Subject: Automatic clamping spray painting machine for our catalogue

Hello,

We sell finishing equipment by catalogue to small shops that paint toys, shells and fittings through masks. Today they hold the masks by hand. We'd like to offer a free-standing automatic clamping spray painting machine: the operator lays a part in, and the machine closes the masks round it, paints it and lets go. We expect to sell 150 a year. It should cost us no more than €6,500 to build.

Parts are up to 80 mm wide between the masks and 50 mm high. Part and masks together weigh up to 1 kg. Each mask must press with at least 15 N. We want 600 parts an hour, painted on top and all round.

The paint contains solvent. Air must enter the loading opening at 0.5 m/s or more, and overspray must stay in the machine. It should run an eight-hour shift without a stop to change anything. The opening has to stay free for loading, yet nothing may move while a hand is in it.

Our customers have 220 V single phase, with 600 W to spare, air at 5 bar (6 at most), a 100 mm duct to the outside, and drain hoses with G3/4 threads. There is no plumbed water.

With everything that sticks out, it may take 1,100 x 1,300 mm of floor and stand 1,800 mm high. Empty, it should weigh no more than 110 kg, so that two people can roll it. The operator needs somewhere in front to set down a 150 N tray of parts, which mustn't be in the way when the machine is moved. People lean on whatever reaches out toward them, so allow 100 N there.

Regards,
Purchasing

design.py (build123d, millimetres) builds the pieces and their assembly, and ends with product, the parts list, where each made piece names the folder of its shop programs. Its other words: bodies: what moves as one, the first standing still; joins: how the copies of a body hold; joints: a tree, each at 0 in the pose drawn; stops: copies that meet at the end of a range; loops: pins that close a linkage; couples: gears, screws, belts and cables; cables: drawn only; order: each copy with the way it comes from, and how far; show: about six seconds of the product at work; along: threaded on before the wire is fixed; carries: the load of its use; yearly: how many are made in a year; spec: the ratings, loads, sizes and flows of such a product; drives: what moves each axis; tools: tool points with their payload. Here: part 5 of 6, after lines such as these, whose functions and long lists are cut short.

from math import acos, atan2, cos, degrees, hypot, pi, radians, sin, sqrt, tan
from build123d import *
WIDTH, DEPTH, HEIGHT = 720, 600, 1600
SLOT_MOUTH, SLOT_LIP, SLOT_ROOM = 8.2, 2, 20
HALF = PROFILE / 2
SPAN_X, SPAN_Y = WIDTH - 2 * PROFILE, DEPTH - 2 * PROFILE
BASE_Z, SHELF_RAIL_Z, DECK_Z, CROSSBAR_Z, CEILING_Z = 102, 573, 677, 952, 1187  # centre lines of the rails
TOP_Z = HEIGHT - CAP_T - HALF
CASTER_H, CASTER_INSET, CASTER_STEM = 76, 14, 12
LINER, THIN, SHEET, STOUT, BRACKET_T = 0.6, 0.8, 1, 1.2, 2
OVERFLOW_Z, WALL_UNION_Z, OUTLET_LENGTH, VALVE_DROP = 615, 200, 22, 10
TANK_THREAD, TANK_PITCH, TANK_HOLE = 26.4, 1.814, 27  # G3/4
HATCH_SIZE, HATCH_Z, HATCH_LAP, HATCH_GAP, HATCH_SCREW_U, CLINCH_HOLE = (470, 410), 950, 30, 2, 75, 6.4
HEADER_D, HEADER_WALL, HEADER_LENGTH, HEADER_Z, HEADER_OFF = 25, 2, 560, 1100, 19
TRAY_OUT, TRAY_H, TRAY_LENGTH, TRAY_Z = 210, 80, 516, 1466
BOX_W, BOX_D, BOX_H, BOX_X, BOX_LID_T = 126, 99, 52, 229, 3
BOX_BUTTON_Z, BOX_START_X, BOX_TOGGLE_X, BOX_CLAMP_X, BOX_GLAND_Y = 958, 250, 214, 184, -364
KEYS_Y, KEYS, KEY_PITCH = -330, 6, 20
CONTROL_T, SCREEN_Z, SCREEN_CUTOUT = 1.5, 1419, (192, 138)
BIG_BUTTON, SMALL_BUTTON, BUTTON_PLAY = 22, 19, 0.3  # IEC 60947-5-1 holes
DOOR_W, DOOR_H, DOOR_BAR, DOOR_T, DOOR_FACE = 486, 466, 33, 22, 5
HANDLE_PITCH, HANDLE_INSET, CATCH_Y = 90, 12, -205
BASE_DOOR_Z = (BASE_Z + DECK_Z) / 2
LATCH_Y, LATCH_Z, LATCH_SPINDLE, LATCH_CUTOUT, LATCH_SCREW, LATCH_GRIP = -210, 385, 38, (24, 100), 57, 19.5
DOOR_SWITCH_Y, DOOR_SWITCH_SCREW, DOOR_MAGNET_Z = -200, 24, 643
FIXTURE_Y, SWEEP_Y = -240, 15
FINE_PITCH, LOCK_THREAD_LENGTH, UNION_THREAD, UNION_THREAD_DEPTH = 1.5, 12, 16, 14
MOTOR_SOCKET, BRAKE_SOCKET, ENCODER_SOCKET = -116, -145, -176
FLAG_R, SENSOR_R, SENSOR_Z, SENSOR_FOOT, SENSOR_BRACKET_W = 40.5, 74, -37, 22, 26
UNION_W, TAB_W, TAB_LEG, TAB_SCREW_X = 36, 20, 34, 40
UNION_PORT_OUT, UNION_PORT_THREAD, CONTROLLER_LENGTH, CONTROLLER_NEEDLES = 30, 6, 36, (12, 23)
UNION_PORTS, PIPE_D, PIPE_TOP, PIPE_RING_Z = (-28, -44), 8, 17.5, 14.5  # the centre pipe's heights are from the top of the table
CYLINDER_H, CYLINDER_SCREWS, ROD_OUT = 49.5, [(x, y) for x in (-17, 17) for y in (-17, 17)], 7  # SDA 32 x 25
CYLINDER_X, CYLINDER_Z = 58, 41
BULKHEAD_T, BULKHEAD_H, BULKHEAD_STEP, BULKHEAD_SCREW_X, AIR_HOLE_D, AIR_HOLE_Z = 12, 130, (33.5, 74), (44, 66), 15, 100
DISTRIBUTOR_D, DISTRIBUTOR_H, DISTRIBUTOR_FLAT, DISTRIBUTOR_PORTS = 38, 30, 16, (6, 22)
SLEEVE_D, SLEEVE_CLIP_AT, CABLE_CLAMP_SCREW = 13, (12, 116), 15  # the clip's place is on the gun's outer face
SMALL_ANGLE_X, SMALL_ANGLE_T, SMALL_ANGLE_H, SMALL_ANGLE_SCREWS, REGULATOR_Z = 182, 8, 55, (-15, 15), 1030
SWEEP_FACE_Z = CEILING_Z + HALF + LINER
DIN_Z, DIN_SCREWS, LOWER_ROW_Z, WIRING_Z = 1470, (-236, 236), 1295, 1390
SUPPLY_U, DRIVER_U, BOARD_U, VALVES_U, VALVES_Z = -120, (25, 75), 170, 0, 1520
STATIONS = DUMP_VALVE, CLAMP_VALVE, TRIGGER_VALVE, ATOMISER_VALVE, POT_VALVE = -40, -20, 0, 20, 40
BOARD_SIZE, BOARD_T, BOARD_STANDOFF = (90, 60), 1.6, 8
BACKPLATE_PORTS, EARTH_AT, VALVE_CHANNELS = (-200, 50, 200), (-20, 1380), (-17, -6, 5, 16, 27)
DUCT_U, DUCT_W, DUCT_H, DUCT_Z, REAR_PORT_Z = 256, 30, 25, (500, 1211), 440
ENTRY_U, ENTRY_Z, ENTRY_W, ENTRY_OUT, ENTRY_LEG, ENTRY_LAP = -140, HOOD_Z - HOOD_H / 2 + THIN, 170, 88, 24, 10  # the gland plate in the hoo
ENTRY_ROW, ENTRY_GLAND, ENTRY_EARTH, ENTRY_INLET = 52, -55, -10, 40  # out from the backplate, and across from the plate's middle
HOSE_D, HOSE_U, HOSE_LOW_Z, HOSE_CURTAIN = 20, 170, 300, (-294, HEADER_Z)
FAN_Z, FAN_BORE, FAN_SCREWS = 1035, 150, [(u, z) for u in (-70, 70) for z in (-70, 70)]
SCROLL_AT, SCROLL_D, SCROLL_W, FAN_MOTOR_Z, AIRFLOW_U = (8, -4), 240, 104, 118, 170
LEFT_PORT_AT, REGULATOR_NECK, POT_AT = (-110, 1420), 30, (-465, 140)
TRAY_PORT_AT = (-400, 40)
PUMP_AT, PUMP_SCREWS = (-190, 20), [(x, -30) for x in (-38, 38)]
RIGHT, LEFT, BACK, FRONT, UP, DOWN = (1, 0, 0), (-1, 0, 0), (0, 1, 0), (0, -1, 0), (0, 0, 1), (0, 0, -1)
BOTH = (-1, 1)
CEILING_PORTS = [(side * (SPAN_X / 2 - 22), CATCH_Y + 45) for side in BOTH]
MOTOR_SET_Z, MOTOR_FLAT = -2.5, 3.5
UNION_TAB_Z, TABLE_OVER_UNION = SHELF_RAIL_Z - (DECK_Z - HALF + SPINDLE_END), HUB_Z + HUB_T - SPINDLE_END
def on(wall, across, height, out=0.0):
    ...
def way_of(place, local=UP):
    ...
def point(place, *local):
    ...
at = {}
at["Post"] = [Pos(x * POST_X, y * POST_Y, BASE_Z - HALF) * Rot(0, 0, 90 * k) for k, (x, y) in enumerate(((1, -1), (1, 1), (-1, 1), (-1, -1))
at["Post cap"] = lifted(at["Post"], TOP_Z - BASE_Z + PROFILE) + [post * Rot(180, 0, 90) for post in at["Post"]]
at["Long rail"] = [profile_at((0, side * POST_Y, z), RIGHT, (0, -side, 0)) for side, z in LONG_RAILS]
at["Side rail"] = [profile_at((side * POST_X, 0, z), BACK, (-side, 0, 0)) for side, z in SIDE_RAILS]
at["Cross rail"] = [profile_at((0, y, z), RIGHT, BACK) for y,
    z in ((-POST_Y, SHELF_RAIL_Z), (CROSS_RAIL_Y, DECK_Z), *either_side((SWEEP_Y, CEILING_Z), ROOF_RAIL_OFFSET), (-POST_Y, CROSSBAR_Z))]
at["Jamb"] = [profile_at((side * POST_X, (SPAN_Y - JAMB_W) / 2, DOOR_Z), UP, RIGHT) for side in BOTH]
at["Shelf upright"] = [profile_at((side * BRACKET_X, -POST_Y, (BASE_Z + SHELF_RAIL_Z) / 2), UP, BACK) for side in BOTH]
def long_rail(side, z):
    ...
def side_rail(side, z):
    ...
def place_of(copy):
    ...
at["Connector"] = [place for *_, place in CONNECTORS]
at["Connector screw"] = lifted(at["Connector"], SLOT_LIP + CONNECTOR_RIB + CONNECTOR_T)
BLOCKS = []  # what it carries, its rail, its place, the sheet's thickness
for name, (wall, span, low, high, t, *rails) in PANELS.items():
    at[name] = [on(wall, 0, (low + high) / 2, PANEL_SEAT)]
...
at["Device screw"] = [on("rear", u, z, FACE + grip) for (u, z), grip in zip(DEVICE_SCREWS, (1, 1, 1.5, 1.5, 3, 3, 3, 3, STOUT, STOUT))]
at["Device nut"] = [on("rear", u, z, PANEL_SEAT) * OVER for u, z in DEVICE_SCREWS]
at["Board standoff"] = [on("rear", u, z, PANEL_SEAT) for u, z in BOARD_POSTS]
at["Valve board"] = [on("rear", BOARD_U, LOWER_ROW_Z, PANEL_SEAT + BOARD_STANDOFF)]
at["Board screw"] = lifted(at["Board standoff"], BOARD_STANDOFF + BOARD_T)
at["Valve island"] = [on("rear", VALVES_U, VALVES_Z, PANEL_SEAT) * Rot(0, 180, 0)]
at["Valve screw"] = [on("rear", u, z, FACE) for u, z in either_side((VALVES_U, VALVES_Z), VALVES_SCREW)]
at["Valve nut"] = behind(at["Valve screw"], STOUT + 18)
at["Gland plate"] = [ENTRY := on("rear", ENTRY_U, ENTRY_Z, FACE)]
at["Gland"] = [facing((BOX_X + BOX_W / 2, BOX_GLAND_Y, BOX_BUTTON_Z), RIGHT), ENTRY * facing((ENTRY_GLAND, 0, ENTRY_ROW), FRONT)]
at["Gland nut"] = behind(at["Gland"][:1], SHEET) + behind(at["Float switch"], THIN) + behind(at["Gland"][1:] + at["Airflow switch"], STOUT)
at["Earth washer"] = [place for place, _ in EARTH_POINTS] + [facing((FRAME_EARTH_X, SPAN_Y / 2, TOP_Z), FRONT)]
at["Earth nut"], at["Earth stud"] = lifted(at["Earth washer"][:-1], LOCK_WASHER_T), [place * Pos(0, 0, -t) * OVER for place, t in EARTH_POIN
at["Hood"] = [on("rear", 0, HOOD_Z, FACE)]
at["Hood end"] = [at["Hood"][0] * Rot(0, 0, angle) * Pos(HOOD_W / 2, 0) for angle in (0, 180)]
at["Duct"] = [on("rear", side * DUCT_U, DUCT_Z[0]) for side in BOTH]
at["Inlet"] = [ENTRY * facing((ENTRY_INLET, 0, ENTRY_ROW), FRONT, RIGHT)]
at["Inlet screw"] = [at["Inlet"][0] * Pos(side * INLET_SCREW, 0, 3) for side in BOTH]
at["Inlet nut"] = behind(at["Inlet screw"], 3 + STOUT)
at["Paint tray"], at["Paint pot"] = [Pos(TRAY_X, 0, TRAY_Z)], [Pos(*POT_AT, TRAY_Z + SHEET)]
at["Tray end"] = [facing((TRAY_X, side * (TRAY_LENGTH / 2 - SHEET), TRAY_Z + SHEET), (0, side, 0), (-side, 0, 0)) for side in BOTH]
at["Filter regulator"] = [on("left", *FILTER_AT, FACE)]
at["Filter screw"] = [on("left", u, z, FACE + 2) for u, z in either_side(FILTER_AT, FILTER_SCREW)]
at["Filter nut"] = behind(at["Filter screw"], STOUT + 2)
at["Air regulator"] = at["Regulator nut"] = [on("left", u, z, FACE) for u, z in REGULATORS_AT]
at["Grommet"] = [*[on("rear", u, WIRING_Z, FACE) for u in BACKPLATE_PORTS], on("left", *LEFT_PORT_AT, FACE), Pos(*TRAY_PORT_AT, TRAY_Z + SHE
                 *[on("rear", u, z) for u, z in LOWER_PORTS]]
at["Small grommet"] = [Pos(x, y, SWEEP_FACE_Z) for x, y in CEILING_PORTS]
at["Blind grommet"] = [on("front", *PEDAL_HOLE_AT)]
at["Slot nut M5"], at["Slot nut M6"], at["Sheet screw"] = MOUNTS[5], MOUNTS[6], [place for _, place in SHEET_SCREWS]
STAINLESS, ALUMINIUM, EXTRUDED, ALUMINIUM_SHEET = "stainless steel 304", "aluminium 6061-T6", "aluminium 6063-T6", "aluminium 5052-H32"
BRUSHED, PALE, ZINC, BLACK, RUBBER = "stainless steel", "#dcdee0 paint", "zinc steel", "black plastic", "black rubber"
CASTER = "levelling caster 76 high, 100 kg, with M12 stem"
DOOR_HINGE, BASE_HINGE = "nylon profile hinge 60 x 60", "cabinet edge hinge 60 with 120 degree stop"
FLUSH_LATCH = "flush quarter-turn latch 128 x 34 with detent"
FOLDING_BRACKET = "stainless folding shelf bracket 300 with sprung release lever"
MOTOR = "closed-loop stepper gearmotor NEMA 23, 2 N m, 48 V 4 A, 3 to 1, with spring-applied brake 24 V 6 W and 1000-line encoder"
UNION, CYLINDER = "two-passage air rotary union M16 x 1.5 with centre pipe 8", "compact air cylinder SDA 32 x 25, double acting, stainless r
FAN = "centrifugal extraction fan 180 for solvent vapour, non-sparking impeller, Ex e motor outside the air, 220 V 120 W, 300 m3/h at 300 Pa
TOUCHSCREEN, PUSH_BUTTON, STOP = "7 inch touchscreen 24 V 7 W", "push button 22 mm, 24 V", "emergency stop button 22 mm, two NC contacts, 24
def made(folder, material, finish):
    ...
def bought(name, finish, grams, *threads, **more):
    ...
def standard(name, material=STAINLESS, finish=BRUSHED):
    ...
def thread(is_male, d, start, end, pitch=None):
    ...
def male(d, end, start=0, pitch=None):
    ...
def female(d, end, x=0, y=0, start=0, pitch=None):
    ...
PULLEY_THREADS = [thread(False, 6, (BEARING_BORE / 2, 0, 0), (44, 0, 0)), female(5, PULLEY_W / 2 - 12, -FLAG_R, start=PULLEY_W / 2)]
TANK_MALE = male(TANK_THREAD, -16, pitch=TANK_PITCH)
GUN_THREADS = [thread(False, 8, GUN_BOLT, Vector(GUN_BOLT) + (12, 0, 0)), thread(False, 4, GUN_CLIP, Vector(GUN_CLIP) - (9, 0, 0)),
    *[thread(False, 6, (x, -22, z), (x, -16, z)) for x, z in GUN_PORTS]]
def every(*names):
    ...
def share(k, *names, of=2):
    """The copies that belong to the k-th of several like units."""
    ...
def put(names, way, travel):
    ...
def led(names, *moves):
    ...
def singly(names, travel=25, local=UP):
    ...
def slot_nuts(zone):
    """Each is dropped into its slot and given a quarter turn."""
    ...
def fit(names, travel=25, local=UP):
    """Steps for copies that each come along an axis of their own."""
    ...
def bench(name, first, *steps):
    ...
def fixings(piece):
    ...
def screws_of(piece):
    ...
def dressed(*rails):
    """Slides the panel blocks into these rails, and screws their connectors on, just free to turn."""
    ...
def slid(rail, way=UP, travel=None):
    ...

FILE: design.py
def frame_steps():
    deck, ceiling = ([side_rail(side, z) for side in BOTH] for z in (DECK_Z, CEILING_Z))
    base = long_rail(-1, BASE_Z)
    return [
        {"put": every("Post")},
        bench("lower front", base, *slid("Shelf upright-1", LEFT, 110), *slid("Shelf upright-2", RIGHT, 110), put("Cross rail-1", RIGHT, SPAN_X),
            *dressed(base, "Cross rail-1")),
        put("@lower front", UP, HEIGHT), *slid(long_rail(1, BASE_Z)), *slid(side_rail(-1, BASE_Z)), *slid(side_rail(1, BASE_Z)), *slid(long_rail(1, DECK_Z)),
        bench("booth frame", deck[0], *slid("Cross rail-2", FRONT, 160), put(deck[1], BACK, 420), *slid("Jamb-1", BACK, 60), *slid("Jamb-2", BACK, 60),
            put(ceiling, FRONT, 60),
              *slid("Cross rail-3", FRONT, 240), *slid("Cross rail-4", BACK, 220), *dressed(*deck, *ceiling)),
        put("@booth frame", UP, 1000), *slid(long_rail(-1, CEILING_Z)), *slid(long_rail(1, CEILING_Z)),
        *slot_nuts("frame"), *singly("Door catch"), *screws_of("Door catch"), put("Ceiling-1", UP, 420), *screws_of("Ceiling"), *fit("Small grommet"),
        *[put(f"Panel block-{k}", UP, HEIGHT + HALF - place.position.Z) for k, (_, host, place, _) in enumerate(BLOCKS, 1) if host in every("Post")],
        *[step for side in BOTH for rail in (long_rail(side, TOP_Z), side_rail(side, TOP_Z)) for step in slid(rail)], *fit("Post cap"),
        put(every("Caster plate"), DOWN, 30), *fit("Caster plate screw"), led("Floor pan-1", (0, 0, 90), (WIDTH, 0, 0)),
        *[put(share(k, "Caster body", "Caster foot", "Caster thumbwheel", "Caster wheel", of=4), DOWN, 40) for k in range(1, 5)], *singly("Caster nut", 70),
    ]


def bearing_unit(k, name, plate, pulley, sensors):
    """Each bearing is pressed on by its inner ring; the spindle then slides into the housing."""
    out, back = way_of(UNITS[k - 1]), way_of(UNITS[k - 1], DOWN)
    lower, upper = (list(rings) for rings in zip(share(k, "Bearing outer"), share(k, "Bearing inner")))
    return bench(
        name, plate, put(f"Bearing housing-{k}", out, 50), *fit(share(k, "Housing screw")),
        bench(f"spindle {k}", f"Spindle-{k}", *fit([f"Spindle dowel-{k}"]), put(upper, back, 110), put(f"Inner spacer-{k}", back, 95),
            put(f"Outer spacer-{k}", back, 95), put(lower, back, 60)),
        put(f"@spindle {k}", out, 125),
        *[step for n in sensors for step in (*fit([f"Sensor bracket-{n}"], local=DOWN), *fit(share(n, "Sensor bracket screw", of=3), 12),
            *fit([f"Sensor nut-{n}"], 10), *fit([f"Proximity switch-{n}"], 40))],
        bench(f"pulley {k}", pulley, *fit([f"Flag nut-{k}"]), *fit([f"Home flag-{k}"])), put(f"@pulley {k}", back, 50), *fit([f"Locknut-{k}"], 14),
        *fit([f"Pulley set screw-{k}"], 60),
    )


def collar_steps(k):
    return [bench(f"collar {k}", f"Collar-{k}", *fit([f"Lip seal-{k}"], local=DOWN)), put(f"@collar {k}", way_of(UNITS[k - 1]), 30),
        *fit(share(k, "Collar screw"))]


def motor_steps(k, belt):
    back = way_of(UNITS[k - 1], DOWN)
    return [
        put(every("Pillar")[4 * k - 4:4 * k], back, 20),
        bench(f"motor {k}", f"Motor plate-{k}", put(share(k, "Motor stator", "Motor rotor"), back, 30), *fit(share(k, "Motor screw"), 200),
            *fit([f"Motor pulley-{k}"]), *fit([f"Motor set screw-{k}"])),
        put(f"@motor {k}", back, 60), *singly(share(k, "Pillar washer"), 190), *singly(share(k, "Pillar screw"), 260),
        {"put": [belt], "in_place": "threaded"},  # the endless belt is hooked over both pulleys with the motor slid inward
    ]


def arm_steps(k, shaft, cranks):
    side, (near, far) = Vector(way_of(PIVOTS[k - 1])), share(k, "Arm plate", "Opposite arm plate")
    return [
        bench(f"arm {k}", f"Upright-{k}", *fit(share(k, "Bush")), *fit([f"Rest pin-{k}"], 40), put(shaft, RIGHT, 40), put(near, side, 80),
            *fit([f"Arm block-{k}"], 120, RIGHT), put(far, -side, 80), *fit(share(k, "Arm screw")),
              put(f"Arm hub-{k}", LEFT, 20), *fit(share(k, "Arm hub screw"), 35), *fit([f"Pinch screw-{k}"], 30),
              *[step for n in cranks for step in (put(f"Crank-{n}", RIGHT, 60), *fit([f"Crank set screw-{n}"], 12))]),
        put(f"@arm {k}", UP, 30), *fit(share(k, "Head screw", of=3)),
    ]


def head_steps():
    return bench(
        "head", "Table-1", *arm_steps(1, "Idle shaft-1", [1]), *fit("Stop screw", 40), *fit("Stop nut", 12),
        *arm_steps(2, "Drive shaft-1", [2, 3, 4]),
        bench("clamp drive", "Bulkhead-1", put(["Cylinder body-1", "Piston-1"], FRONT, 20), *fit("Cylinder screw"), *fit("Yoke stud"),
            put("Yoke-1", FRONT, 20)),
        put("@clamp drive", UP, 140), *fit(share(3, "Head screw", of=3)), *fit("Yoke pin", 40, DOWN), *fit("Link", 200, RIGHT), *fit("Link pin", 16, DOWN),
        *singly("Pin clip", 12, BACK),
        bench("steady", "Steady-1", *fit("Steady bush")), put("@steady", RIGHT, 20), *fit("Steady screw"), *fit("Skid"), *fit("Skid screw"),
        bench("head cover", "Head cover-1", put("Cover side-1", LEFT, 20)), put("@head cover", UP, 140), *fit("Cover screw"),
    )


def fixture_steps():
    return [
        bearing_unit(1, "fixture unit", "Fixture plate-1", "Fixture pulley-1", [1]), led("@fixture unit", (0, 40, 0), (0, 0, -150), (WIDTH, 0, 0)),
        *fit(every("Plate screw")[:2]), put(every("Pillar")[8:], FRONT, 40), *fit("Prop screw", 80),
        led("Deck-1", (0, 0, 32), (0, -220, 0)), *screws_of("Deck"), *fit("Deck gasket"), *collar_steps(1), head_steps(), put("@head", UP, 130),
        bench("distributor", "Distributor-1", *fit("Spigot seal", 12, DOWN), *fit("Distributor fitting")), put("@distributor", UP, 150),
        *fit("Distributor screw", 110), *fit("Nest"), *fit("Nest screw"), *motor_steps(1, "Fixture belt-1"),
        bench("union", ["Union rotor-1", "Union body-1"], *fit("Pipe seal", 12), *fit("Speed controller")), put("@union", DOWN, 160),
        put("Torque tab-1", BACK, 25), *screws_of("Torque tab"), *fit("Tab screw", 12),
    ]


def sweep_steps():
    return [
        bearing_unit(2, "sweep unit", "Sweep plate-1", "Sweep pulley-1", [2, 3]), put("@sweep unit", UP, 460), *fit(every("Plate screw")[2:]),
        *collar_steps(2),
        bench("sweep arm", "Sweep arm-1", put("Gun block-1", DOWN, 20), put("Gun bracket-1", DOWN, 20), *fit("Block washer"), *fit("Block screw", 45),
              put("Bracket rib-1", RIGHT, 50), *fit("Rib screw"), put("Spray gun-1", RIGHT, 60), *fit("Gun washer"), *fit("Gun screw"),
              *fit(every("Push fitting", "Air fitting")), *fit("Cable clamp"), *fit(["Clip screw-3"]),
              bench("paint regulator", "Regulator bracket-1", put("Paint regulator-1", LEFT, 20), *fit(every("Angle screw")[:2])),
              put("@paint regulator", DOWN, 90), *fit(every("Angle screw")[2:])),
        put("@sweep arm", DOWN, 130), *fit("Hub screw"), *motor_steps(2, "Sweep belt-1"), *fit("Sleeve collar"), *fit("Buffer"),
    ]


def earth_steps(k):
    return singly([f"Earth stud-{k}", f"Earth washer-{k}", f"Earth nut-{k}"])


def water_steps():
    return [
        bench("sump", "Sump-1", *fit("Sump end"), *fit(every("Strainer", "Sump outlet", "Overflow"), 50), *fit(every("Back nut")[:3], 50), *fit("Drain valve"),
            *fit(every("Hose clip")[4:6]), *fit("Float switch"), *fit(["Gland nut-2"]), *earth_steps(3)),
        led("@sump", (0, 0, -80), (0, 460, 0)), led("Flashing-1", (0, 0, 70), (0, 100, 0)),
        *[led(screw, Vector(way_of(place_of(screw))) * 60, (0, 0, 220), (WIDTH, 0, 0)) for screw in fixings("Sump")],
        put("Pump-1", UP, 60), *fit("Pump screw"), *fit("Pump nut", 10),
        bench("lower curtain", "Lower curtain-1", put(every("Baffle"), BACK, 80)), led("@lower curtain", (0, -80, 0), (0, 0, 100), (WIDTH, 0, 0)),
        *screws_of("Lower curtain"),
        bench("upper curtain", "Upper curtain-1", *fit("Pipe clip"), *fit(every("Clip screw")[:2], 45), *fit("Clip nut"),
            put("Header elbow-1", FRONT, 40), put("Header pipe-1", RIGHT, 600), *fit("Header cap"), *fit("Curtain seal")),
        led("@upper curtain", (0, -80, 0), (0, 0, -4), (WIDTH, 0, 0)), *screws_of("Upper curtain"),
        led("Hose clip-1", (0, 0, -30), (0, DEPTH, 0)), led("Hose clip-3", (0, 0, 30), (0, DEPTH, 0)),
        led("Hose clip-2", (0, 30, 0), (0, 0, 100), (0, DEPTH, 0)), put("Hose clip-4", BACK, 100),
        bench("fan panel", "Fan panel-1", *fit("Hatch nut"), *fit("Hatch gasket"), *fit("Hose grommet")), put("@fan panel", BACK, 30), *screws_of("Fan panel"),
        {"put": ["Panel sealant-1"], "in_place": "poured"},  # gunned into the joint from outside
        bench("hatch", "Hatch-1", put(["Fan housing-1", "Impeller-1"], BACK, 20), *fit("Fan screw"), *fit("Airflow switch"), *fit(["Gland nut-4"])),
        put("@hatch", BACK, 30), *fit("Hatch screw"),
    ]


def door_steps(k):
    # Glazing channel is cut from the roll and pushed round the pane's edge
    door, keys = DOORS[k - 1], share(k, "Corner key")
    return [
        bench(f"door {k}", f"Hinge stile-{k}", put(keys[1], way_of(door, FRONT), 60), put(keys[2], way_of(door, BACK), 60),
            put(share(k, "Door rail"), FRONT, 60),
              bench(f"pane {k}", f"Door pane-{k}", {"put": [f"Door glazing strip-{k}"], "in_place": "wound"}), put(f"@pane {k}", FRONT, DOOR_W),
              bench(f"stile {k}", f"Handle stile-{k}", put(keys[0], way_of(door, FRONT), 60), put(keys[3], way_of(door, BACK), 60)),
              put(f"@stile {k}", FRONT, 60),
              *fit([f"Handle-{k}"]), *fit(share(k, "Handle screw"), 50), *fit([f"Strike plate-{k}"]),
              *[put(list(hinge), way_of(door), 20) for hinge in zip(share(k, "Door leaf"), share(k, "Jamb leaf"))], *fit(share(k, "Door leaf screw"))),
        put(f"@door {k}", way_of(door), 40), *fit(share(k, "Jamb leaf screw")),
    ]


def control_steps():
    devices = sorted(every(*DIN_ROW), key=lambda copy: place_of(copy).position.X)
    return [
        put("Cross rail-5", FRONT, 50), *slot_nuts("crossbar"), put(every("Gusset"), FRONT, 50), *singly("Gusset screw", 60),
        put("Button box-1", FRONT, 30), *screws_of("Button box"), led("Toggle-1", (0, 26, 0), (0, 0, -60)), *fit("Toggle nut"),
        put(["Button body-3", "Green cap-2"], FRONT, 40), *fit(["Metal button-6", "Gland-1"], 40),
        led("Gland nut-1", (-9, 0, 0), (0, 0, -60)), led("Button nut-4", (0, 55, 0), (0, 0, -60)), led("Metal button nut-6", (0, 35, 0), (0, 0, -60)),
        put("Box lid-1", FRONT, 150), *fit("Box foot", local=DOWN), *fit("Box foot screw"), *fit("Key strip"),
        bench("front pane", "Front pane-1", {"put": ["Front glazing strip-1"], "in_place": "wound"}), put("@front pane", BACK, 50),
        bench("control panel", "Control panel-1", put(["Screen-1", "Display-1"], FRONT, 40), *fit("Screen clip", 15, BACK), *fit(every("Metal button")[:5], 40),
              *[put(button, FRONT, 40) for button in (["Button body-1", "Red cap-1"], ["Button body-2", "Green cap-1"], ["Stop button-1", "Mushroom-1"])],
              *fit(every("Button nut")[:3] + every("Metal button nut")[:5], 40)),
        put("@control panel", FRONT, 50), *screws_of("Control panel"),
        bench("backplate", "Backplate-1", *fit("Board standoff", local=DOWN), *fit(every("Grommet")[:3]), *fit("Valve island"), *fit("Valve screw", 30),
            *fit("Valve nut"),
              bench("gland plate", "Gland plate-1", *fit("Inlet"), *fit("Inlet screw"), *fit("Inlet nut"), *fit(["Gland-2"]), *fit(["Gland nut-3"]),
                  *earth_steps(2)), put("@gland plate", BACK, 30),
              *fit(every("DIN rail", "Motor supply", "Driver")), *fit("Device screw", 90), *fit("Device nut"), *[put(device, RIGHT, 480) for device in devices],
              *fit("Valve board"), *fit("Board screw"),
              *earth_steps(1)),
        put("@backplate", BACK, 70), *screws_of("Backplate"), *slot_nuts("top rail"), *fit(["Earth washer-5"]), *screws_of("Earth washer"),
        bench("air panel", "Air panel-1", *earth_steps(4), *fit(["Grommet-4"]), *fit("Filter regulator"), *fit("Filter screw"),
              *fit("Filter nut"), *fit("Air regulator", 45, DOWN), *fit("Regulator nut", 40)),
        put("@air panel", LEFT, 60), *screws_of("Air panel"), bench("tray", "Paint tray-1", *fit("Tray end"), *fit(["Grommet-5"], 90)), put("@tray", LEFT, 30),
        *[led(screw, (-60, 0, 0), (0, 0, 140)) for screw in fixings("Paint tray")], put("Paint pot-1", UP, 90),
    ]


def closing_steps():
    return [
        *door_steps(1), *door_steps(2), *fit("Door switch"), *screws_of("Door switch"),
        bench("base door", "Base door-1", *[put(list(hinge), RIGHT, 40) for hinge in zip(every("Post leaf"), every("Base door leaf"))], *fit("Base leaf screw"),
            *fit("Base leaf nut"),
              put(every("Latch body", "Latch handle", "Latch button"), RIGHT, 30), *fit("Latch screw"), *fit("Door magnet")),
        put("@base door", RIGHT, 40), *[led(screw, (0, -20, 0), (0, 0, BASE_DOOR_Z - place_of(screw).position.Z), (-WIDTH, 0, 0))
            for screw in fixings("Post leaf")],
        led("Latch cam-1", (-3.5, 0, 0), (0, 20, 0), (-30, 0, 0)), led("Cam screw-1", (-25, 0, 0), (0, 0, -100), (-WIDTH, 0, 0)),
        bench("lower rear panel", "Lower rear panel-1", *fit(every("Grommet")[5:8]), *fit("Wall union", 50), *fit(every("Back nut")[3:], 50),
            *fit(every("Hose clip")[6:])),
        put("@lower rear panel", BACK, 50), *screws_of("Lower rear panel"), *fit("Duct"),
        bench("hood", "Hood-1", *fit("Hood end", local=RIGHT)), put("@hood", BACK, 140), *singly(fixings("Hood"), 140),
        *[step for name in ("Upper right panel", "Roof", "Lower left panel", "Lower front panel") for step in (*fit(name), *screws_of(name))],
        *fit("Blind grommet"), *[put(share(k, "Wall rail", "Shelf arm", "Strut", "Release lever"), FRONT, 30) for k in (1, 2)], *screws_of("Wall rail"),
        bench("shelf", "Shelf-1", *fit("Shelf stud", local=DOWN)), put("@shelf", UP, 30), *fit("Shelf nut"),
    ]


# Cables and hoses

def run(d, finish, *corners, body="frame"):
    """A line laid straight from corner to corner, with round bends."""
    corners = [Vector(*p) for p in corners]
    legs = [b - a for a, b in zip(corners, corners[1:])]
    ways = [leg.normalized() for leg in legs]
    bends = [0, *[3.2 * d * tan(radians(a.get_angle(b)) / 2) for a, b in zip(ways, ways[1:])], 0]
    ends = [(p, way) for k, way in enumerate(ways) for p in (corners[k] + way * bends[k], corners[k + 1] - way * bends[k + 1])]
    return {"d": d, "finish": finish, "through": [[body, list(p), list(way)] for p, way in ends]}


def hanging(d, finish, *spots, body="frame"):
    """A line that hangs in a smooth curve through these spots."""
    spots = [Vector(*p) for p in spots]
    legs = [(b - a).normalized() for a, b in zip(spots, spots[1:])]
    return {"d": d, "finish": finish, "through": [[body, list(p), list((a + b).normalized())] for p, a, b in zip(spots, [legs[0], *legs], [*legs, legs[-1]])]}


POWER, SIGNAL, EARTH, AIR, CLEAR_TUBE, HOSE = "black rubber", "grey plastic", "green plastic", "blue plastic", "#b8bcbc plastic", "#4a4c48 rubber"
DIN_LOW, DIN_HIGH, DRIVER_LOW, DRIVER_HIGH = DIN_Z - 45, DIN_Z + 45, LOWER_ROW_Z - 50, LOWER_ROW_Z + 50
UNDER_ROW_Z, SLEEVE_TOP_Z = 1222, 1320


def rear(across, height, out):
    return point(on("rear", across, height, out))


def terminal(device, aside=0):
    return DIN_ROW[device][0] + aside


def jumper(d, finish, start, end, level, out):
    """From one terminal on the backplate to another, along a level between the rows."""
    return run(d, finish, rear(*start, out), rear(start[0], level, out), rear(end[0], level, out), rear(*end, out))


def inward(start, out, port, aside, up):
    """The corners from a terminal through a port of the backplate into the top compartment."""
    u, z = BACKPLATE_PORTS[port] + aside, WIRING_Z + up
    return [rear(*start, out), rear(start[0], z, out), rear(u, z, out), rear(u, z, -70)]


def downward(start, level, side, aside, out, inside):
    """The corners from a terminal down a duct into the base."""
    u, z = side * DUCT_U + aside, REAR_PORT_Z + 13 - out
    return [rear(*start, out), rear(start[0], level, out), rear(u, level, out), rear(u, z, out), rear(u, z, -inside)]


def plugged(place, *local, way=UP, lead=35):
    """The last two corners, straight into a socket."""
    return [point(place, Vector(*local) + Vector(way) * lead), point(place, *local)]

def backplate_wiring():
    over, board = DIN_HIGH + 20, at["Valve board"][0]
    return [
        jumper(5, POWER, (terminal("Isolator"), DIN_HIGH), (terminal("Breaker"), DIN_HIGH), over, 25),
        *[jumper(4, POWER, (terminal("Breaker", 12 - 8 * k), DIN_LOW), (u, DIN_LOW), DIN_LOW - 14 - 5 * k, 40)
          for k, u in enumerate((terminal("Contactor", 6), *DIN_ROW["Relay"], terminal("Control supply")))],
        jumper(5, POWER, (terminal("Contactor", -8), DIN_LOW), (SUPPLY_U + 40, LOWER_ROW_Z + 57.5), WIRING_Z - 18, 22),
        *[jumper(4, POWER, (SUPPLY_U + 80 + 12 * k, LOWER_ROW_Z - 57.5), (u, DRIVER_LOW), UNDER_ROW_Z, 22 + 5 * k) for k, u in enumerate(DRIVER_U)],
        *[jumper(3, SIGNAL, (terminal(a, -6), DIN_HIGH), (terminal(b, 6), DIN_HIGH), over, 14 + 6 * k)
          for k, (a, b) in enumerate((("Terminals", "Control supply"), ("PLC", "Terminals"), ("Terminals", "Safety relay"), ("Safety relay", "Contactor"),
              ("PLC", "Relay")))],
        *[jumper(3, SIGNAL, (terminal("Two-hand relay", 4 * k), DIN_HIGH), (terminal(other), DIN_HIGH), over + 5, 17 + 6 * k)
          for k, other in enumerate(("Safety relay", "PLC", "Terminals"))],
        run(7, POWER, *plugged(at["Inlet"][0], 0, 0, -20, way=DOWN, lead=60)[::-1], rear(terminal("Isolator", -8), DIN_LOW - 40, 38),
            rear(terminal("Isolator", -8), DIN_LOW, 38)),
        jumper(3, SIGNAL, (terminal("PLC", 10), DIN_HIGH), (DIN_ROW["Relay"][1], DIN_HIGH), over + 5, 9),
        *[jumper(4, SIGNAL, (terminal("PLC", -40), DIN_LOW), (u, DRIVER_HIGH), WIRING_Z + 18, 12 + 6 * k) for k, u in enumerate(DRIVER_U)],
        *[jumper(3, SIGNAL, (terminal("Safety relay", 8), DIN_LOW), (u, DRIVER_HIGH), WIRING_Z - 26, 26 + 4 * k) for k, u in enumerate(DRIVER_U)],
        run(3, SIGNAL, rear(terminal("Safety relay", 8), DIN_LOW, 42), rear(terminal("Safety relay", 8), WIRING_Z - 26, 42),
            rear(BOARD_U - 36, WIRING_Z - 26, 42), *plugged(board, -36, 8, BOARD_T, lead=33.4)),
        run(4, SIGNAL, rear(BOARD_U + 5, DIN_LOW, 42), *plugged(board, 5, -23, BOARD_T, lead=33.4)),
        run(3, EARTH, rear(terminal("Terminals", -28), DIN_LOW, 25), rear(terminal("Terminals", -28), EARTH_AT[1], 25),
            *plugged(at["Earth stud"][0], 0, 0, -12, way=DOWN, lead=14)),
    ]


COILS = [(CLAMP_VALVE, 26), (CLAMP_VALVE, 40), (TRIGGER_VALVE, 33), (ATOMISER_VALVE, 33), (POT_VALVE, 33)]


def to_coil(level, out, station, high):
    """The corners through the middle port to a solenoid."""
    port, coil = BACKPLATE_PORTS[1] + 6, point(at["Valve island"][0], station, -62, high)
    return [rear(port, level, out), (-port, coil[1], level), (*coil[:2], level), coil]


def top_wiring():
    motor, buttons = at["Motor stator"][1], sorted(at["Button body"][:2] + at["Metal button"][:5], key=lambda place: place.position.X)
    backs = [plugged(place, 0, 0, -26 if place in at["Metal button"] else -32, way=DOWN, lead=20) for place in buttons]
    return [
        *[run(d, finish, *inward((DRIVER_U[1] + 12, DRIVER_HIGH), out, 1, -6, up), (210, 160, WIRING_Z + up), *plugged(motor, 0, 36, z, way=BACK, lead=60))
          for d, finish, out, up, z in ((6, POWER, 50, -6, MOTOR_SOCKET), (3, SIGNAL, 42, 0, BRAKE_SOCKET), (5, SIGNAL, 60, 6, ENCODER_SOCKET))],
        run(5, SIGNAL, *inward((terminal("PLC", -14), DIN_LOW), 22, 2, -8, 4), (-40, 120, SCREEN_Z), *plugged(at["Screen"][0], -40, 0, -28, way=DOWN)[1:]),
        run(4, SIGNAL, *inward((terminal("PLC", -4), DIN_LOW), 22, 2, -8, -8), *backs[0]),
        *[run(2, SIGNAL, *a[::-1], *b) for a, b in zip(backs, backs[1:])],
        *[run(3, SIGNAL, *inward((terminal("PLC", 6 * k), DIN_LOW), 30, 2, -2, -5 - 4 * k), (-120, 160 - 290 * k, SWEEP_FACE_Z - SENSOR_Z),
            *plugged(sensor, 0, 0, 17))
          for k, sensor in enumerate(at["Proximity switch"][:0:-1])],
        run(3, SIGNAL, *inward((terminal("Two-hand relay"), DIN_LOW), 22, 0, -7, 2), (20, 120, WIRING_Z), *plugged(at["Button body"][1], 6, 0, -32, way=DOWN)),
        run(4, SIGNAL, *inward((terminal("Safety relay"), DIN_LOW), 30, 0, 0, 6), *plugged(at["Stop button"][0], 0, 0, -32, way=DOWN)),
        *[run(3, SIGNAL, *inward((terminal("Safety relay", -4 - 4 * k), DIN_LOW), 30, 0, 0, -4 * k), (220, y, WIRING_Z + 60 - 6 * k),
            (x, y, WIRING_Z + 60 - 6 * k),
              (x, y, CEILING_Z - 30), (x, CATCH_Y, CEILING_Z - 30), point(catch, 0, -30, 3))
              for k, ((x, y), catch) in enumerate(zip(CEILING_PORTS, at["Door catch"][::-1]))],
        *[run(2.5, SIGNAL, *plugged(at["Valve board"][0], x, 23, BOARD_T, lead=24)[::-1], rear(BOARD_U + x, z, 33.6), *to_coil(z, 33.6, *coil))
              for k, (x, coil) in enumerate(zip(VALVE_CHANNELS, COILS)) for z in [WIRING_Z - 8 + 3 * k]],
        run(2.5, SIGNAL, rear(terminal("Safety relay", 4), DIN_LOW, 36), rear(terminal("Safety relay", 4), WIRING_Z + 7, 36),
            *to_coil(WIRING_Z + 7, 36, DUMP_VALVE, 33)),
        run(3, SIGNAL, *inward((terminal("PLC", 14), DIN_LOW), 30, 2, -2, 9), *outward(-7, 5, 54), *plugged(at["Filter regulator"][0], 19, 0, 53, way=RIGHT)),
    ]


def outward(aside, up, out):
    """The corners through the air panel's port."""
    return [point(on("left", LEFT_PORT_AT[0] + aside, LEFT_PORT_AT[1] + up, depth)) for depth in (-70, out)]


def branched(start, level, side, aside, out):
    """The corners from a terminal down a duct and out through its lid."""
    return [*downward(start, level, side, aside, 20, 0)[:3], *[rear(side * DUCT_U + aside, FAN_Z, deep) for deep in (20, out)]]


def base_wiring():
    motor = at["Motor stator"][0]
    return [
        run(6, POWER, *downward((DIN_ROW["Relay"][0], DIN_LOW), WIRING_Z - 22, -1, 0, 13, 75), (DUCT_U, -110, 133),
            *plugged(at["Pump"][0], 0, -70, 50, way=FRONT, lead=60)),
        run(6, POWER, *downward((DRIVER_U[0] - 4, DRIVER_LOW), UNDER_ROW_Z, -1, 8, 13, 380), *plugged(motor, 0, 36, MOTOR_SOCKET, way=BACK, lead=50)),
        run(3, SIGNAL, *downward((DRIVER_U[0] - 10, DRIVER_LOW), UNDER_ROW_Z + 6, -1, -8, 13, 400), *plugged(motor, 0, 36, BRAKE_SOCKET, way=BACK, lead=50)),
        run(5, SIGNAL, *downward((DRIVER_U[0] + 8, DRIVER_LOW), UNDER_ROW_Z, 1, -8, 13, 400), (210, -100, REAR_PORT_Z - 20),
            *plugged(motor, 0, 36, ENCODER_SOCKET, way=BACK, lead=60)),
        run(3, SIGNAL, *downward((terminal("PLC", 54), DIN_LOW), DIN_LOW - 12, 1, -2, 8, 470), *plugged(at["Proximity switch"][0], 0, 0, 17)),
        run(3, SIGNAL, *downward((terminal("PLC", 54), DIN_LOW), DIN_LOW - 12, 1, -2, 17, 450), *plugged(at["Float switch"][0], 0, 0, -18, way=DOWN)),
        run(3, SIGNAL, *downward((terminal("Safety relay", -1), DIN_LOW), WIRING_Z + 14, 1, 10, 13, 360), (300, -60, 500), (300, DOOR_SWITCH_Y, 500),
            *plugged(at["Door switch"][0], 0, -8, 12, way=FRONT, lead=32)),
        run(3, SIGNAL, *branched((terminal("PLC", 60), DIN_LOW), DIN_LOW - 12, 1, 2, HATCH_GAP + STOUT + 38), point(at["Airflow switch"][0], 30, 0, 38)),
        *[run(d, finish, *branched((u, DIN_LOW), level, -1, aside, 60), *plugged(at["Fan housing"][0], -94, 0, FAN_MOTOR_Z + 40 + aside, way=LEFT, lead=45))
          for d, finish, u, level, aside in ((5, POWER, DIN_ROW["Relay"][1], WIRING_Z - 28, -2), (3, EARTH, terminal("Terminals", -22), WIRING_Z - 33, 3))],
    ]


def bonding():
    """Earth wires from the inlet to the gland plate and the terminals, and on to the air panel, the frame, the sump and both drive plates."""
    stud = at["Earth stud"][0]
    _, gland_plate, sump, air_panel = (plugged(place, 0, 0, -12, way=DOWN) for place in at["Earth stud"])
    return [
        run(3, EARTH, *plugged(at["Inlet"][0], 8, 4, -20, way=DOWN, lead=25)[::-1], *gland_plate),
        run(3, EARTH, gland_plate[1], rear(ENTRY_U + ENTRY_EARTH, WIRING_Z - 22, FACE + ENTRY_ROW), rear(terminal("Terminals", -8), WIRING_Z - 22, 30),
            rear(terminal("Terminals", -8), DIN_LOW, 30)),
        run(3, EARTH, *plugged(stud, 0, 0, 2.5, lead=80)[::-1], (-120, 60, EARTH_AT[1] - 30), *air_panel),
        run(3, EARTH, *plugged(stud, 0, 0, 2.5)[::-1], *plugged(place_of(fixings("Earth washer")[0]), 0, 0, 2.5)),
        run(3, EARTH, *plugged(stud, 0, 0, 2.5, lead=60)[::-1], *plugged(at["Plate screw"][2], 0, 0, 6)),
        run(3, EARTH, *downward((terminal("Terminals", -14), DIN_LOW), WIRING_Z + 24, -1, 4, 5, 330), *plugged(at["Plate screw"][1], 0, 0, 6, lead=150)),
        run(3, EARTH, *plugged(at["Plate screw"][1], 0, 0, 6, lead=14)[::-1], *sump),
    ]


def box_wiring():
    drape = [(345, -364, 954), (378, -345, 915), (392, -286, 832), (380, -224, 744), (372, -160, 673), (370, -97, 650), (370, 55, 650), (370, 125, 690),
        (374, 154, 760),
             (375, 203, 829), (372, 262, 899), (360, 299, 943), (332, 326, 985), (285, 344, 1022), (232, 352, 1068),
             *[point(at["Gland"][1], 0, 0, out) for out in (80, 36, 0, -20)], (170, 365, 1290), (60, 384, 1350)]
    inside = point(at["Gland"][0], 0, 0, -20)
    return [
        hanging(9, POWER, inside, point(at["Gland"][0], 0, 0, 8), point(at["Gland"][0], 0, 0, 36), *drape, rear(terminal("Terminals"), DIN_LOW - 40, 50),
            rear(terminal("Terminals"), DIN_LOW, 38)),
        run(2, SIGNAL, inside, (inside[0] - 8, *inside[1:]), (inside[0] - 8, KEYS_Y, BOX_BUTTON_Z + 6), *plugged(at["Key strip"][0], 0, 0, 0, way=DOWN, lead=20)),
        *[run(2, SIGNAL, inside, (inside[0] - 8, inside[1], inside[2]), (inside[0] - 8, -DEPTH / 2 - 30, BOX_BUTTON_Z),
            *plugged(button, 0, 0, -deep, way=DOWN, lead=BOX_D - 30 - deep))
          for button, deep in ((BOX_START, 32), (BOX_TOGGLE, 20), (BOX_CLAMP, 26))],
    ]

def hoses():
    island, pot, regulator = at["Valve island"][0], at["Paint pot"][0], at["Paint regulator"][0]
    feeds = [plugged(island, -66, -12, 9, way=LEFT), plugged(island, ATOMISER_VALVE, 18, 44, lead=48), plugged(island, POT_VALVE, 18, 44, lead=56)]
    # The sleeve is gripped above the spindle and on the gun, and swings with them; its loop hangs high enough to pass over arms and work
    *clipped, sleeve_end = (point(at["Cable clamp"][0], 0, along, SLEEVE_D / 2 + 2) for along in (30, 8, -10))
    loop = [(0, SWEEP_Y, SLEEVE_TOP_Z), (0, SWEEP_Y, 1146), (0, SWEEP_Y, 1120), (-9, 10, 1040), (-11, 18, 980), (5, 60, 927), (64, 115, 915), (136, 162, 927),
        (188, 175, 952), (224, 155, 996), (258, 108, 1040), *clipped]

    def into_sleeve(x, y):
        return [(x, SWEEP_Y + y, SLEEVE_TOP_Z + 150), (x, SWEEP_Y + y, SLEEVE_TOP_Z)]

    def to_pot(aside, y):
        x, lane, over = TRAY_PORT_AT[0] + aside, LEFT_PORT_AT[1] + aside, TRAY_Z + 117
        return [*outward(6, aside, -x - WIDTH / 2), (x, TRAY_PORT_AT[1], lane), (x, TRAY_PORT_AT[1], over), (x, POT_AT[1] + y, over), point(pot, 7, y, 116)]

    return [
        run(6, AIR, *plugged(at["Filter regulator"][0], 20, 0, 23, way=RIGHT, lead=18)[::-1], *outward(-5, -4, 24)[::-1], (-150, 240, VALVES_Z),
            *plugged(island, -66, 12, 9, way=LEFT)),
        *[run(d, AIR, *feed[::-1], *plugged(place, 10, 0, -48, way=DOWN)) for d, feed, place in zip((4, 6, 4), feeds, at["Air regulator"])],
        run(4, AIR, *plugged(at["Air regulator"][0], -10, 0, -48, way=DOWN)[::-1], *plugged(island, CLAMP_VALVE, 6, 44, lead=55)),
        run(6, AIR, *plugged(at["Air regulator"][1], -10, 0, -48, way=DOWN)[::-1], (-60, SWEEP_Y, SLEEVE_TOP_Z + 150), *into_sleeve(-2.4, 0)),
        run(4, AIR, *plugged(island, TRIGGER_VALVE, 0, 44)[::-1], *into_sleeve(2.3, 2.2)),
        run(4, AIR, *plugged(at["Air regulator"][2], -10, 0, -48, way=DOWN)[::-1], *to_pot(4, 30)),
        run(4, CLEAR_TUBE, *to_pot(-4, -30)[::-1], (-40, SWEEP_Y - 30, SLEEVE_TOP_Z + 150), *into_sleeve(2.3, -2.2)),
        *[run(4, AIR, *plugged(island, CLAMP_VALVE, y, 44, lead=24)[::-1], rear(u, z, -69), rear(u, z, out), *downward((u, z), z, 1, 5, out, 500)[2:],
            *plugged(controller, 0, 0, CONTROLLER_LENGTH))
          for u in [BACKPLATE_PORTS[2] + 4] for y, z, out, controller in zip((-6, -18), (WIRING_Z - 3, WIRING_Z + 3), (8, 17), at["Speed controller"])],
        *[run(4, CLEAR_TUBE, point(fitting, 0, 0, 13), *[point(HEAD, *p) for p in ((0, y, z), (CYLINDER_X, y, z), (CYLINDER_X, y, AIR_HOLE_Z + up))],
              *plugged(at["Cylinder body"][0], 0, 28, port, way=BACK, lead=AIR_HOLE_Z + up - CYLINDER_Z - 28), body="fixture")
              for fitting, z, y, up, port in zip(at["Distributor fitting"], DISTRIBUTOR_PORTS, (47, 42), (2.5, -2.5), (-41, -6))],
        hanging(SLEEVE_D, HOSE, *loop, sleeve_end, body="sweep"),
        *[hanging(d, CLEAR_TUBE, sleeve_end, (268 + 2 * k, -15, 1062 - 4 * k), (264 - 8 * k, -50, 1058), *plugged(fitting, 0, 0, 13, lead=24), body="sweep")
            for k, (d, fitting) in enumerate(((4, at["Push fitting"][1]), (6, at["Air fitting"][0])))],
        run(2, EARTH, *plugged(at["Earth stud"][0], 0, 0, 2.5, lead=45)[::-1], *into_sleeve(-0.6, 4.2)),
        hanging(2, EARTH, sleeve_end, (268, 0, 1068), (268, 12, 1090), *plugged(at["Block screw"][1], 0, 0, 6, lead=14), body="sweep"),
        hanging(4, CLEAR_TUBE, sleeve_end, (266, -16, 1066), (244, -42, 1068), (200, -44, 1050), *plugged(regulator, -16, -22, 10, way=FRONT, lead=18),
            body="sweep"),
        run(4, CLEAR_TUBE, *plugged(regulator, -16, -22, -24, way=FRONT, lead=33)[::-1], *plugged(at["Push fitting"][0], 0, 0, 13, lead=20), body="sweep"),
        run(HOSE_D, HOSE, *plugged(TAILS[0], 0, 0, 0, lead=85)[::-1], (PUMP_AT[0], 190, 280), *plugged(TAILS[1], 0, 0, 0, lead=95)),
        run(HOSE_D, HOSE, *plugged(TAILS[2], 0, 0, 0, lead=HOSE_LOW_Z - TAILS[2].position.Z)[::-1], rear(HOSE_U, HOSE_LOW_Z, 68), rear(-HOSE_CURTAIN[0], 700, 68),
            rear(-HOSE_CURTAIN[0], HEADER_Z, 68), point(TAILS[3])),
        *[run(HOSE_D, HOSE, *plugged(tail, 0, 0, 0, lead=tail.position.Z - WALL_UNION_Z)[::-1], point(union)) for tail, union in zip(TAILS[4:6], TAILS[6:])],
    ]


def hinge(name, parent, place, local=UP, **more):
    return {"name": name, "type": "hinge", "on": parent, "moves": name, "at": point(place), "axis": way_of(place, local), **more}


ARM = ("Arm block", "Arm plate", "Opposite arm plate", "Arm screw", "Arm hub", "Arm hub screw", "Pinch screw")
SIDES, GLAZED = ("left", "right"), ("right door", "left door")
TURNING = ("Spindle", "Bearing inner", "Inner spacer", "Spindle dowel", "Pulley set screw", "Home flag", "Flag nut", "Locknut")

product = {
    "name": "Automatic clamping spray painting machine",
    "yearly": 150,
    "pieces": {
        "Post": made("post", EXTRUDED, PALE),
        "Long rail": made("long_rail", EXTRUDED, PALE),
        "Side rail": made("side_rail", EXTRUDED, PALE),
        "Cross rail": made("cross_rail", EXTRUDED, PALE),
        "Jamb": made("jamb", EXTRUDED, PALE),
        "Shelf upright": made("shelf_upright", EXTRUDED, PALE),
        "Door rail": made("door_rail", EXTRUDED, PALE),
        "Hinge stile": made("hinge_stile", EXTRUDED, PALE),
        "Handle stile": made("handle_stile", EXTRUDED, PALE),
        "Caster plate": made("caster_plate", "mild steel S235", "zinc steel"),
        "Control panel": made("control_panel", STAINLESS, BRUSHED),
        "Upper right panel": made("upper_right_panel", STAINLESS, BRUSHED),
        "Air panel": made("air_panel", STAINLESS, BRUSHED),
        "Roof": made("roof", ALUMINIUM_SHEET, "aluminium"),
        "Lower front panel": made("lower_front_panel", STAINLESS, BRUSHED),
        "Lower left panel": made("lower_left_panel", ALUMINIUM_SHEET, "aluminium"),
        "Lower rear panel": made("lower_rear_panel", ALUMINIUM_SHEET, "aluminium"),
        "Fan panel": made("fan_panel", STAINLESS, BRUSHED),
        "Floor pan": made("floor_pan", ALUMINIUM_SHEET, "aluminium"),
        "Ceiling": made("ceiling", STAINLESS, BRUSHED),
        "Deck": made("deck", STAINLESS, BRUSHED),
        "Sump": made("sump", STAINLESS, BRUSHED),
        "Sump end": made("sump_end", STAINLESS, BRUSHED),
        "Upper curtain": made("upper_curtain", STAINLESS, BRUSHED),
        "Lower curtain": made("lower_curtain", STAINLESS, BRUSHED),
        "Baffle": made("baffle", STAINLESS, BRUSHED),
        "Hood": made("hood", STAINLESS, BRUSHED),
        "Hood end": made("hood_end", STAINLESS, BRUSHED),
        "Paint tray": made("paint_tray", STAINLESS, BRUSHED),
        "Tray end": made("tray_end", STAINLESS, BRUSHED),
        "Shelf": made("shelf", STAINLESS, BRUSHED),
        "Button box": made("button_box", STAINLESS, BRUSHED),
        "Base door": made("base_door", STAINLESS, BRUSHED),
        "Sensor bracket": made("sensor_bracket", STAINLESS, BRUSHED),
        "Torque tab": made("torque_tab", STAINLESS, BRUSHED),
        "Head cover": made("head_cover", STAINLESS, BRUSHED),
        "Cover side": made("cover_side", STAINLESS, BRUSHED),
        "Arm plate": made("arm_plate", STAINLESS, BRUSHED),
        "Opposite arm plate": made("opposite_arm_plate", STAINLESS, BRUSHED),
        "Link": made("link", STAINLESS, BRUSHED),
        "Backplate": made("backplate", "galvanised steel DX51D", "zinc steel"),
        "Header pipe": made("header_pipe", "PVC", "dark grey plastic"),
        "Box lid": made("box_lid", ALUMINIUM, "aluminium"),
        "Bearing housing": made("bearing_housing", ALUMINIUM, "aluminium"),
        "Outer spacer": made("outer_spacer", ALUMINIUM, "aluminium"),
        "Pillar": made("pillar", ALUMINIUM, "aluminium"),
        "Fixture plate": made("fixture_plate", ALUMINIUM, "aluminium"),
        "Sweep plate": made("sweep_plate", ALUMINIUM, "aluminium"),
        "Motor plate": made("motor_plate", ALUMINIUM, "aluminium"),
        "Table": made("table", ALUMINIUM, "aluminium"),
        "Upright": made("upright", ALUMINIUM, "aluminium"),
        "Bulkhead": made("bulkhead", ALUMINIUM, "aluminium"),
        "Steady": made("steady", ALUMINIUM, "aluminium"),
        "Arm block": made("arm_block", ALUMINIUM, "aluminium"),
        "Sweep arm": made("sweep_arm", ALUMINIUM, "aluminium"),
        "Gun bracket": made("gun_bracket", ALUMINIUM, "aluminium"),
        "Regulator bracket": made("regulator_bracket", ALUMINIUM, "aluminium"),
        "Collar": made("collar", ALUMINIUM, "black anodised aluminium"),
        "Gun block": made("gun_block", ALUMINIUM, "black anodised aluminium"),
        "Spindle": made("spindle", "stainless steel 303", BRUSHED),
        "Inner spacer": made("inner_spacer", "stainless steel 303", BRUSHED),
        "Idle shaft": made("idle_shaft", "stainless steel 420", BRUSHED),
        "Drive shaft": made("drive_shaft", "stainless steel 420", BRUSHED),
        "Yoke": made("yoke", "stainless steel 420", BRUSHED),
        "Yoke pin": made("yoke_pin", "stainless steel 420", BRUSHED),
        "Link pin": made("link_pin", "stainless steel 420", BRUSHED),
        "Crank": made("crank", "stainless steel 420", "blackened steel"),
        "Skid": made("skid", "acetal (POM)", BLACK),
        "Nest": made("nest", "acetal (POM)", "#9a9a90 plastic"),
        "Deck gasket": made("deck_gasket", "foam", RUBBER),
        "Valve board": made("valve_board", "FR4", "green"),
        "Flashing": made("flashing", STAINLESS, BRUSHED),
        "Hatch": made("hatch", STAINLESS, BRUSHED),
        "Hatch gasket": made("hatch_gasket", "foam", RUBBER),
        "Gland plate": made("gland_plate", STAINLESS, BRUSHED),
        "Box foot": made("box_foot", ALUMINIUM, "aluminium"),
        "Arm hub": made("arm_hub", ALUMINIUM, "aluminium"),
        "Distributor": made("distributor", ALUMINIUM, "aluminium"),
        "Connector": bought("lever clamp connector with set screw M6, for 40 profile, slot 8", ZINC, 22),
        "Connector screw": standard("ISO7380 M8x25", "bolt steel 23MnB4", ZINC),
        "Panel block": bought("panel mounting block with clamp foot and steel nut M5, slot 8", BLACK, 14, female(5, -12)),
        "Post cap": bought("end cap for 40 x 40 R profile", "dark grey plastic", 5),
        "Slot nut M5": bought("stainless hammer nut M5, slot 8", BRUSHED, 4, female(5, -SLOT_LIP - 5, start=-0.5)),
        "Slot nut M6": bought("stainless hammer nut M6, slot 8", BRUSHED, 4, female(6, -SLOT_LIP - 5, start=-0.5)),
        "Gusset": bought("die-cast corner bracket 40 x 40", "aluminium", 38),
        "Bracket rib": bought("die-cast corner bracket 20 x 20", "aluminium", 7),
        "Caster body": bought(CASTER, "#d9d8c8 paint", 330, male(12, CASTER_H + 20, start=CASTER_H)),
        "Caster foot": bought(CASTER, BLACK, 60),
        "Caster thumbwheel": bought(CASTER, "#8c2f2a plastic", 14),
        "Caster wheel": bought(CASTER, BLACK, 30),
        "Front pane": bought("toughened glass 636 x 191 x 4", "clear", 1210, material="glass"),
        "Door pane": bought("toughened glass 434 x 414 x 4", "clear", 1800, material="glass"),
        "Front glazing strip": bought("silicone glazing channel for 4 mm glass, 1.7 m", "white rubber", 60, material="silicone"),
        "Door glazing strip": bought("EPDM glazing channel for 4 mm glass, 1.7 m", "grey rubber", 80, material="rubber EPDM"),
        "Corner key": bought("die-cast corner key for door profile", "aluminium", 40),
        "Handle": bought("bow handle, 90 centres", PALE, 45),
        "Jamb leaf": bought(DOOR_HINGE, BLACK, 24),
        "Door leaf": bought(DOOR_HINGE, BLACK, 18),
        "Post leaf": bought(BASE_HINGE, "black paint", 55),
        "Base door leaf": bought(BASE_HINGE, "black paint", 55),
        "Door catch": bought("magnetic door catch with safety reed contact 24 V", "grey plastic", 35),
        "Strike plate": bought("self-adhesive steel strike plate 40 x 16", ZINC, 5),
        "Door switch": bought("coded magnetic safety switch, two contacts, 24 V", "yellow plastic", 40),
        "Door magnet": bought("self-adhesive coded magnet for the safety switch", "yellow plastic", 15),
        "Latch body": bought(FLUSH_LATCH, "chrome", 130, *[female(4, 5.2, 0, side * LATCH_SCREW) for side in BOTH]),
        "Latch handle": bought(FLUSH_LATCH, "chrome", 45, female(4, -11.3, start=-19.3)),
        "Latch button": bought(FLUSH_LATCH, "#1b7f95 plastic", 4),
        "Latch cam": bought("latch cam 58, square 7", ZINC, 22),
        "Wall rail": bought(FOLDING_BRACKET, BRUSHED, 140, material=STAINLESS),
        "Shelf arm": bought(FOLDING_BRACKET, BRUSHED, 150, material=STAINLESS),
        "Strut": bought(FOLDING_BRACKET, BRUSHED, 90, material=STAINLESS),
        "Release lever": bought(FOLDING_BRACKET, BRUSHED, 25, material=STAINLESS),
        "Bearing outer": {"bought": "BEARING 6205"},
        "Bearing inner": {"bought": "BEARING 6205"},
        "Lip seal": bought("FKM shaft seal 35 x 47 x 7", RUBBER, 11, material="rubber FKM"),
        "Spigot seal": standard("ORING 13x1.5", "rubber FKM", RUBBER),
        "Pipe seal": standard("ORING 6x1", "rubber FKM", RUBBER),
        "Locknut": bought("self-locking bearing nut M25 x 1.5", ZINC, 28, female(25, 7, pitch=FINE_PITCH)),
        "Motor stator": bought(MOTOR, "black paint", 2050),
        "Motor rotor": bought(MOTOR, "steel", 170),
        "Motor pulley": bought("timing pulley HTD 5M, 20 teeth, bore 8", "aluminium", 32, thread(False, 4, (4, 0, MOTOR_SET_Z), (13, 0, MOTOR_SET_Z))),
        "Fixture pulley": bought("timing pulley HTD 5M, 60 teeth, bore 25", "aluminium", 270, *PULLEY_THREADS),
        "Sweep pulley": bought("timing pulley HTD 5M, 80 teeth, bore 25", "aluminium", 410, *PULLEY_THREADS),
        "Fixture belt": bought("timing belt HTD 450-5M-15", RUBBER, 26, material="rubber CR"),
        "Sweep belt": bought("timing belt HTD 500-5M-15", RUBBER, 29, material="rubber CR"),
        "Proximity switch": bought("inductive proximity switch M8, range 2 mm, 24 V PNP", "chrome", 18, male(8, -26, pitch=1)),
        "Union rotor": bought(UNION, "steel", 150, male(UNION_THREAD, 11, pitch=FINE_PITCH)),
        "Union body": bought(UNION, "brass", 160, thread(False, 5, (UNION_W / 2, 0, UNION_TAB_Z), (UNION_W / 2 - 7.5, 0, UNION_TAB_Z)),
            *[thread(False, 6, (-UNION_PORT_OUT, 0, z), (UNION_PORT_THREAD - UNION_PORT_OUT, 0, z)) for z in UNION_PORTS]),
        "Speed controller": bought("dual speed controller M6 for 4 mm tube, meter-in and meter-out, with seal and lock nuts", "chrome", 20, male(6, -5)),
        "Buffer": bought("bump stop 40 x 20 with M6 stud", BLACK, 40, male(6, -10)),
        "Cylinder body": bought(CYLINDER, "aluminium", 150, *[female(6, -14, x, y) for x, y in CYLINDER_SCREWS]),
        "Piston": bought(CYLINDER, BRUSHED, 60, female(6, 12 - CYLINDER_H - ROD_OUT, start=-CYLINDER_H - ROD_OUT), material=STAINLESS),
        "Bush": bought("flanged bronze bush 8 x 12 x 10", "bronze", 5, material="sintered bronze"),
        "Steady bush": bought("flanged bronze bush 6 x 10 x 10", "bronze", 4, material="sintered bronze"),
        "Spray gun": bought("automatic air spray gun, 0.5 mm nozzle, stainless fluid way", "chrome", 620, *GUN_THREADS),
        "Air fitting": bought("push-in fitting M6 for 6 mm tube", "#2a5fb0 plastic", 5, male(6, -5)),
        "Push fitting": bought("push-in fitting M6 for 4 mm tube", "#2a5fb0 plastic", 5, male(6, -5)),
        "Distributor fitting": bought("push-in fitting M6 for 4 mm tube", "#2a5fb0 plastic", 5, male(6, -5)),

        "Paint regulator": bought("paint pressure regulator 0.1 to 1 bar", "dark grey paint", 190,
            *[thread(False, 4, (0, y, 0), (-10, y, 0)) for y in SMALL_ANGLE_SCREWS]),
        "Paint pot": bought("stainless pressure pot 1 litre with filter and relief valve", BRUSHED, 700),
        "Filter regulator": bought("air filter-regulator G1/4 with gauge and 24 V pressure switch", "grey paint", 300),
        "Air regulator": bought("panel air regulator G1/8, neck M30 x 1.5, with push-in fittings for 4 mm tube, for 6 mm on the atomising air", BLACK, 110,
            male(REGULATOR_NECK, 10, pitch=FINE_PITCH)),
        "Regulator nut": bought("panel nut M30 x 1.5", BLACK, 4, female(REGULATOR_NECK, 5, pitch=FINE_PITCH)),
        "Valve island": bought("manifold with dump valve, 5/3 exhaust-centre valve and three 3/2 valves, six solenoids 24 V 2.5 W", "aluminium", 800),
        "Pump": bought("magnetic drive water pump IPX5, 220 V 25 W, 16 l/min", BLACK, 1400),
        "Strainer": bought("tank strainer G3/4 with hose tail and seal", BLACK, 30, TANK_MALE),
        "Drain valve": bought("PVC drain valve G3/4 with hose tail 16", "grey plastic", 75, female(TANK_THREAD, 14, pitch=TANK_PITCH)),
        "Sump outlet": bought("flush tank outlet G3/4 with seal", BLACK, 10, male(TANK_THREAD, -OUTLET_LENGTH, pitch=TANK_PITCH)),
        "Overflow": bought("overflow standpipe G3/4 with hose tail and seal", "grey plastic", 35, TANK_MALE),
        "Wall union": bought("bulkhead union G3/4 with hose tail 16", BLACK, 22, TANK_MALE),
        "Back nut": bought("back nut G3/4", BLACK, 5, female(TANK_THREAD, 6, pitch=TANK_PITCH)),
        "Float switch": bought("side float switch M16 with seal, 24 V", "white plastic", 25, male(16, -18, pitch=FINE_PITCH)),
        "Pipe clip": bought("pipe clip 25", "dark grey plastic", 6),
        "Header cap": bought("PVC end cap 25", "dark grey plastic", 9, material="PVC"),
        "Header elbow": bought("PVC elbow 25 with hose tail 16", "dark grey plastic", 22, material="PVC"),
        "Fan housing": bought(FAN, "grey paint", 2500, *[female(5, 11, x, y) for x, y in FAN_SCREWS]),
        "Impeller": bought(FAN, "aluminium", 600),
        "Airflow switch": bought("differential air pressure switch 50 to 300 Pa, 24 V, with M16 nipple", "grey plastic", 90, male(16, -8, pitch=FINE_PITCH)),
        "Screen": bought(TOUCHSCREEN, "#333436 plastic", 480),
        "Display": bought(TOUCHSCREEN, "#b4c0c4 plastic", 60),
        "Screen clip": bought("panel clamp clip for touchscreen", ZINC, 6),
        "Button body": bought(PUSH_BUTTON, "chrome", 28, male(BIG_BUTTON, -12, pitch=1)),
        "Red cap": bought(PUSH_BUTTON, "#c8302c plastic", 1),
        "Green cap": bought(PUSH_BUTTON, "#3f9a78 plastic", 1),
        "Stop button": bought(STOP, "chrome", 34, male(BIG_BUTTON, -12, pitch=1)),
        "Mushroom": bought(STOP, "#d23c2c plastic", 12),
        "Button nut": bought("panel nut M22 x 1", ZINC, 4, female(BIG_BUTTON, 4, pitch=1)),
        "Metal button": bought("metal push button 19 mm, 24 V", "chrome", 18, male(SMALL_BUTTON, -12, pitch=1)),
        "Metal button nut": bought("panel nut M19 x 1", ZINC, 3, female(SMALL_BUTTON, 3, pitch=1)),
        "Toggle": bought("toggle switch 12 mm, 24 V", "chrome", 20, male(12, 8, pitch=0.75)),
        "Toggle nut": bought("panel nut M12 x 0.75", "chrome", 2, female(12, 2.5, pitch=0.75)),
        "Key strip": bought("self-adhesive strip of six metal keys with lock switch, 24 V", "chrome", 70),
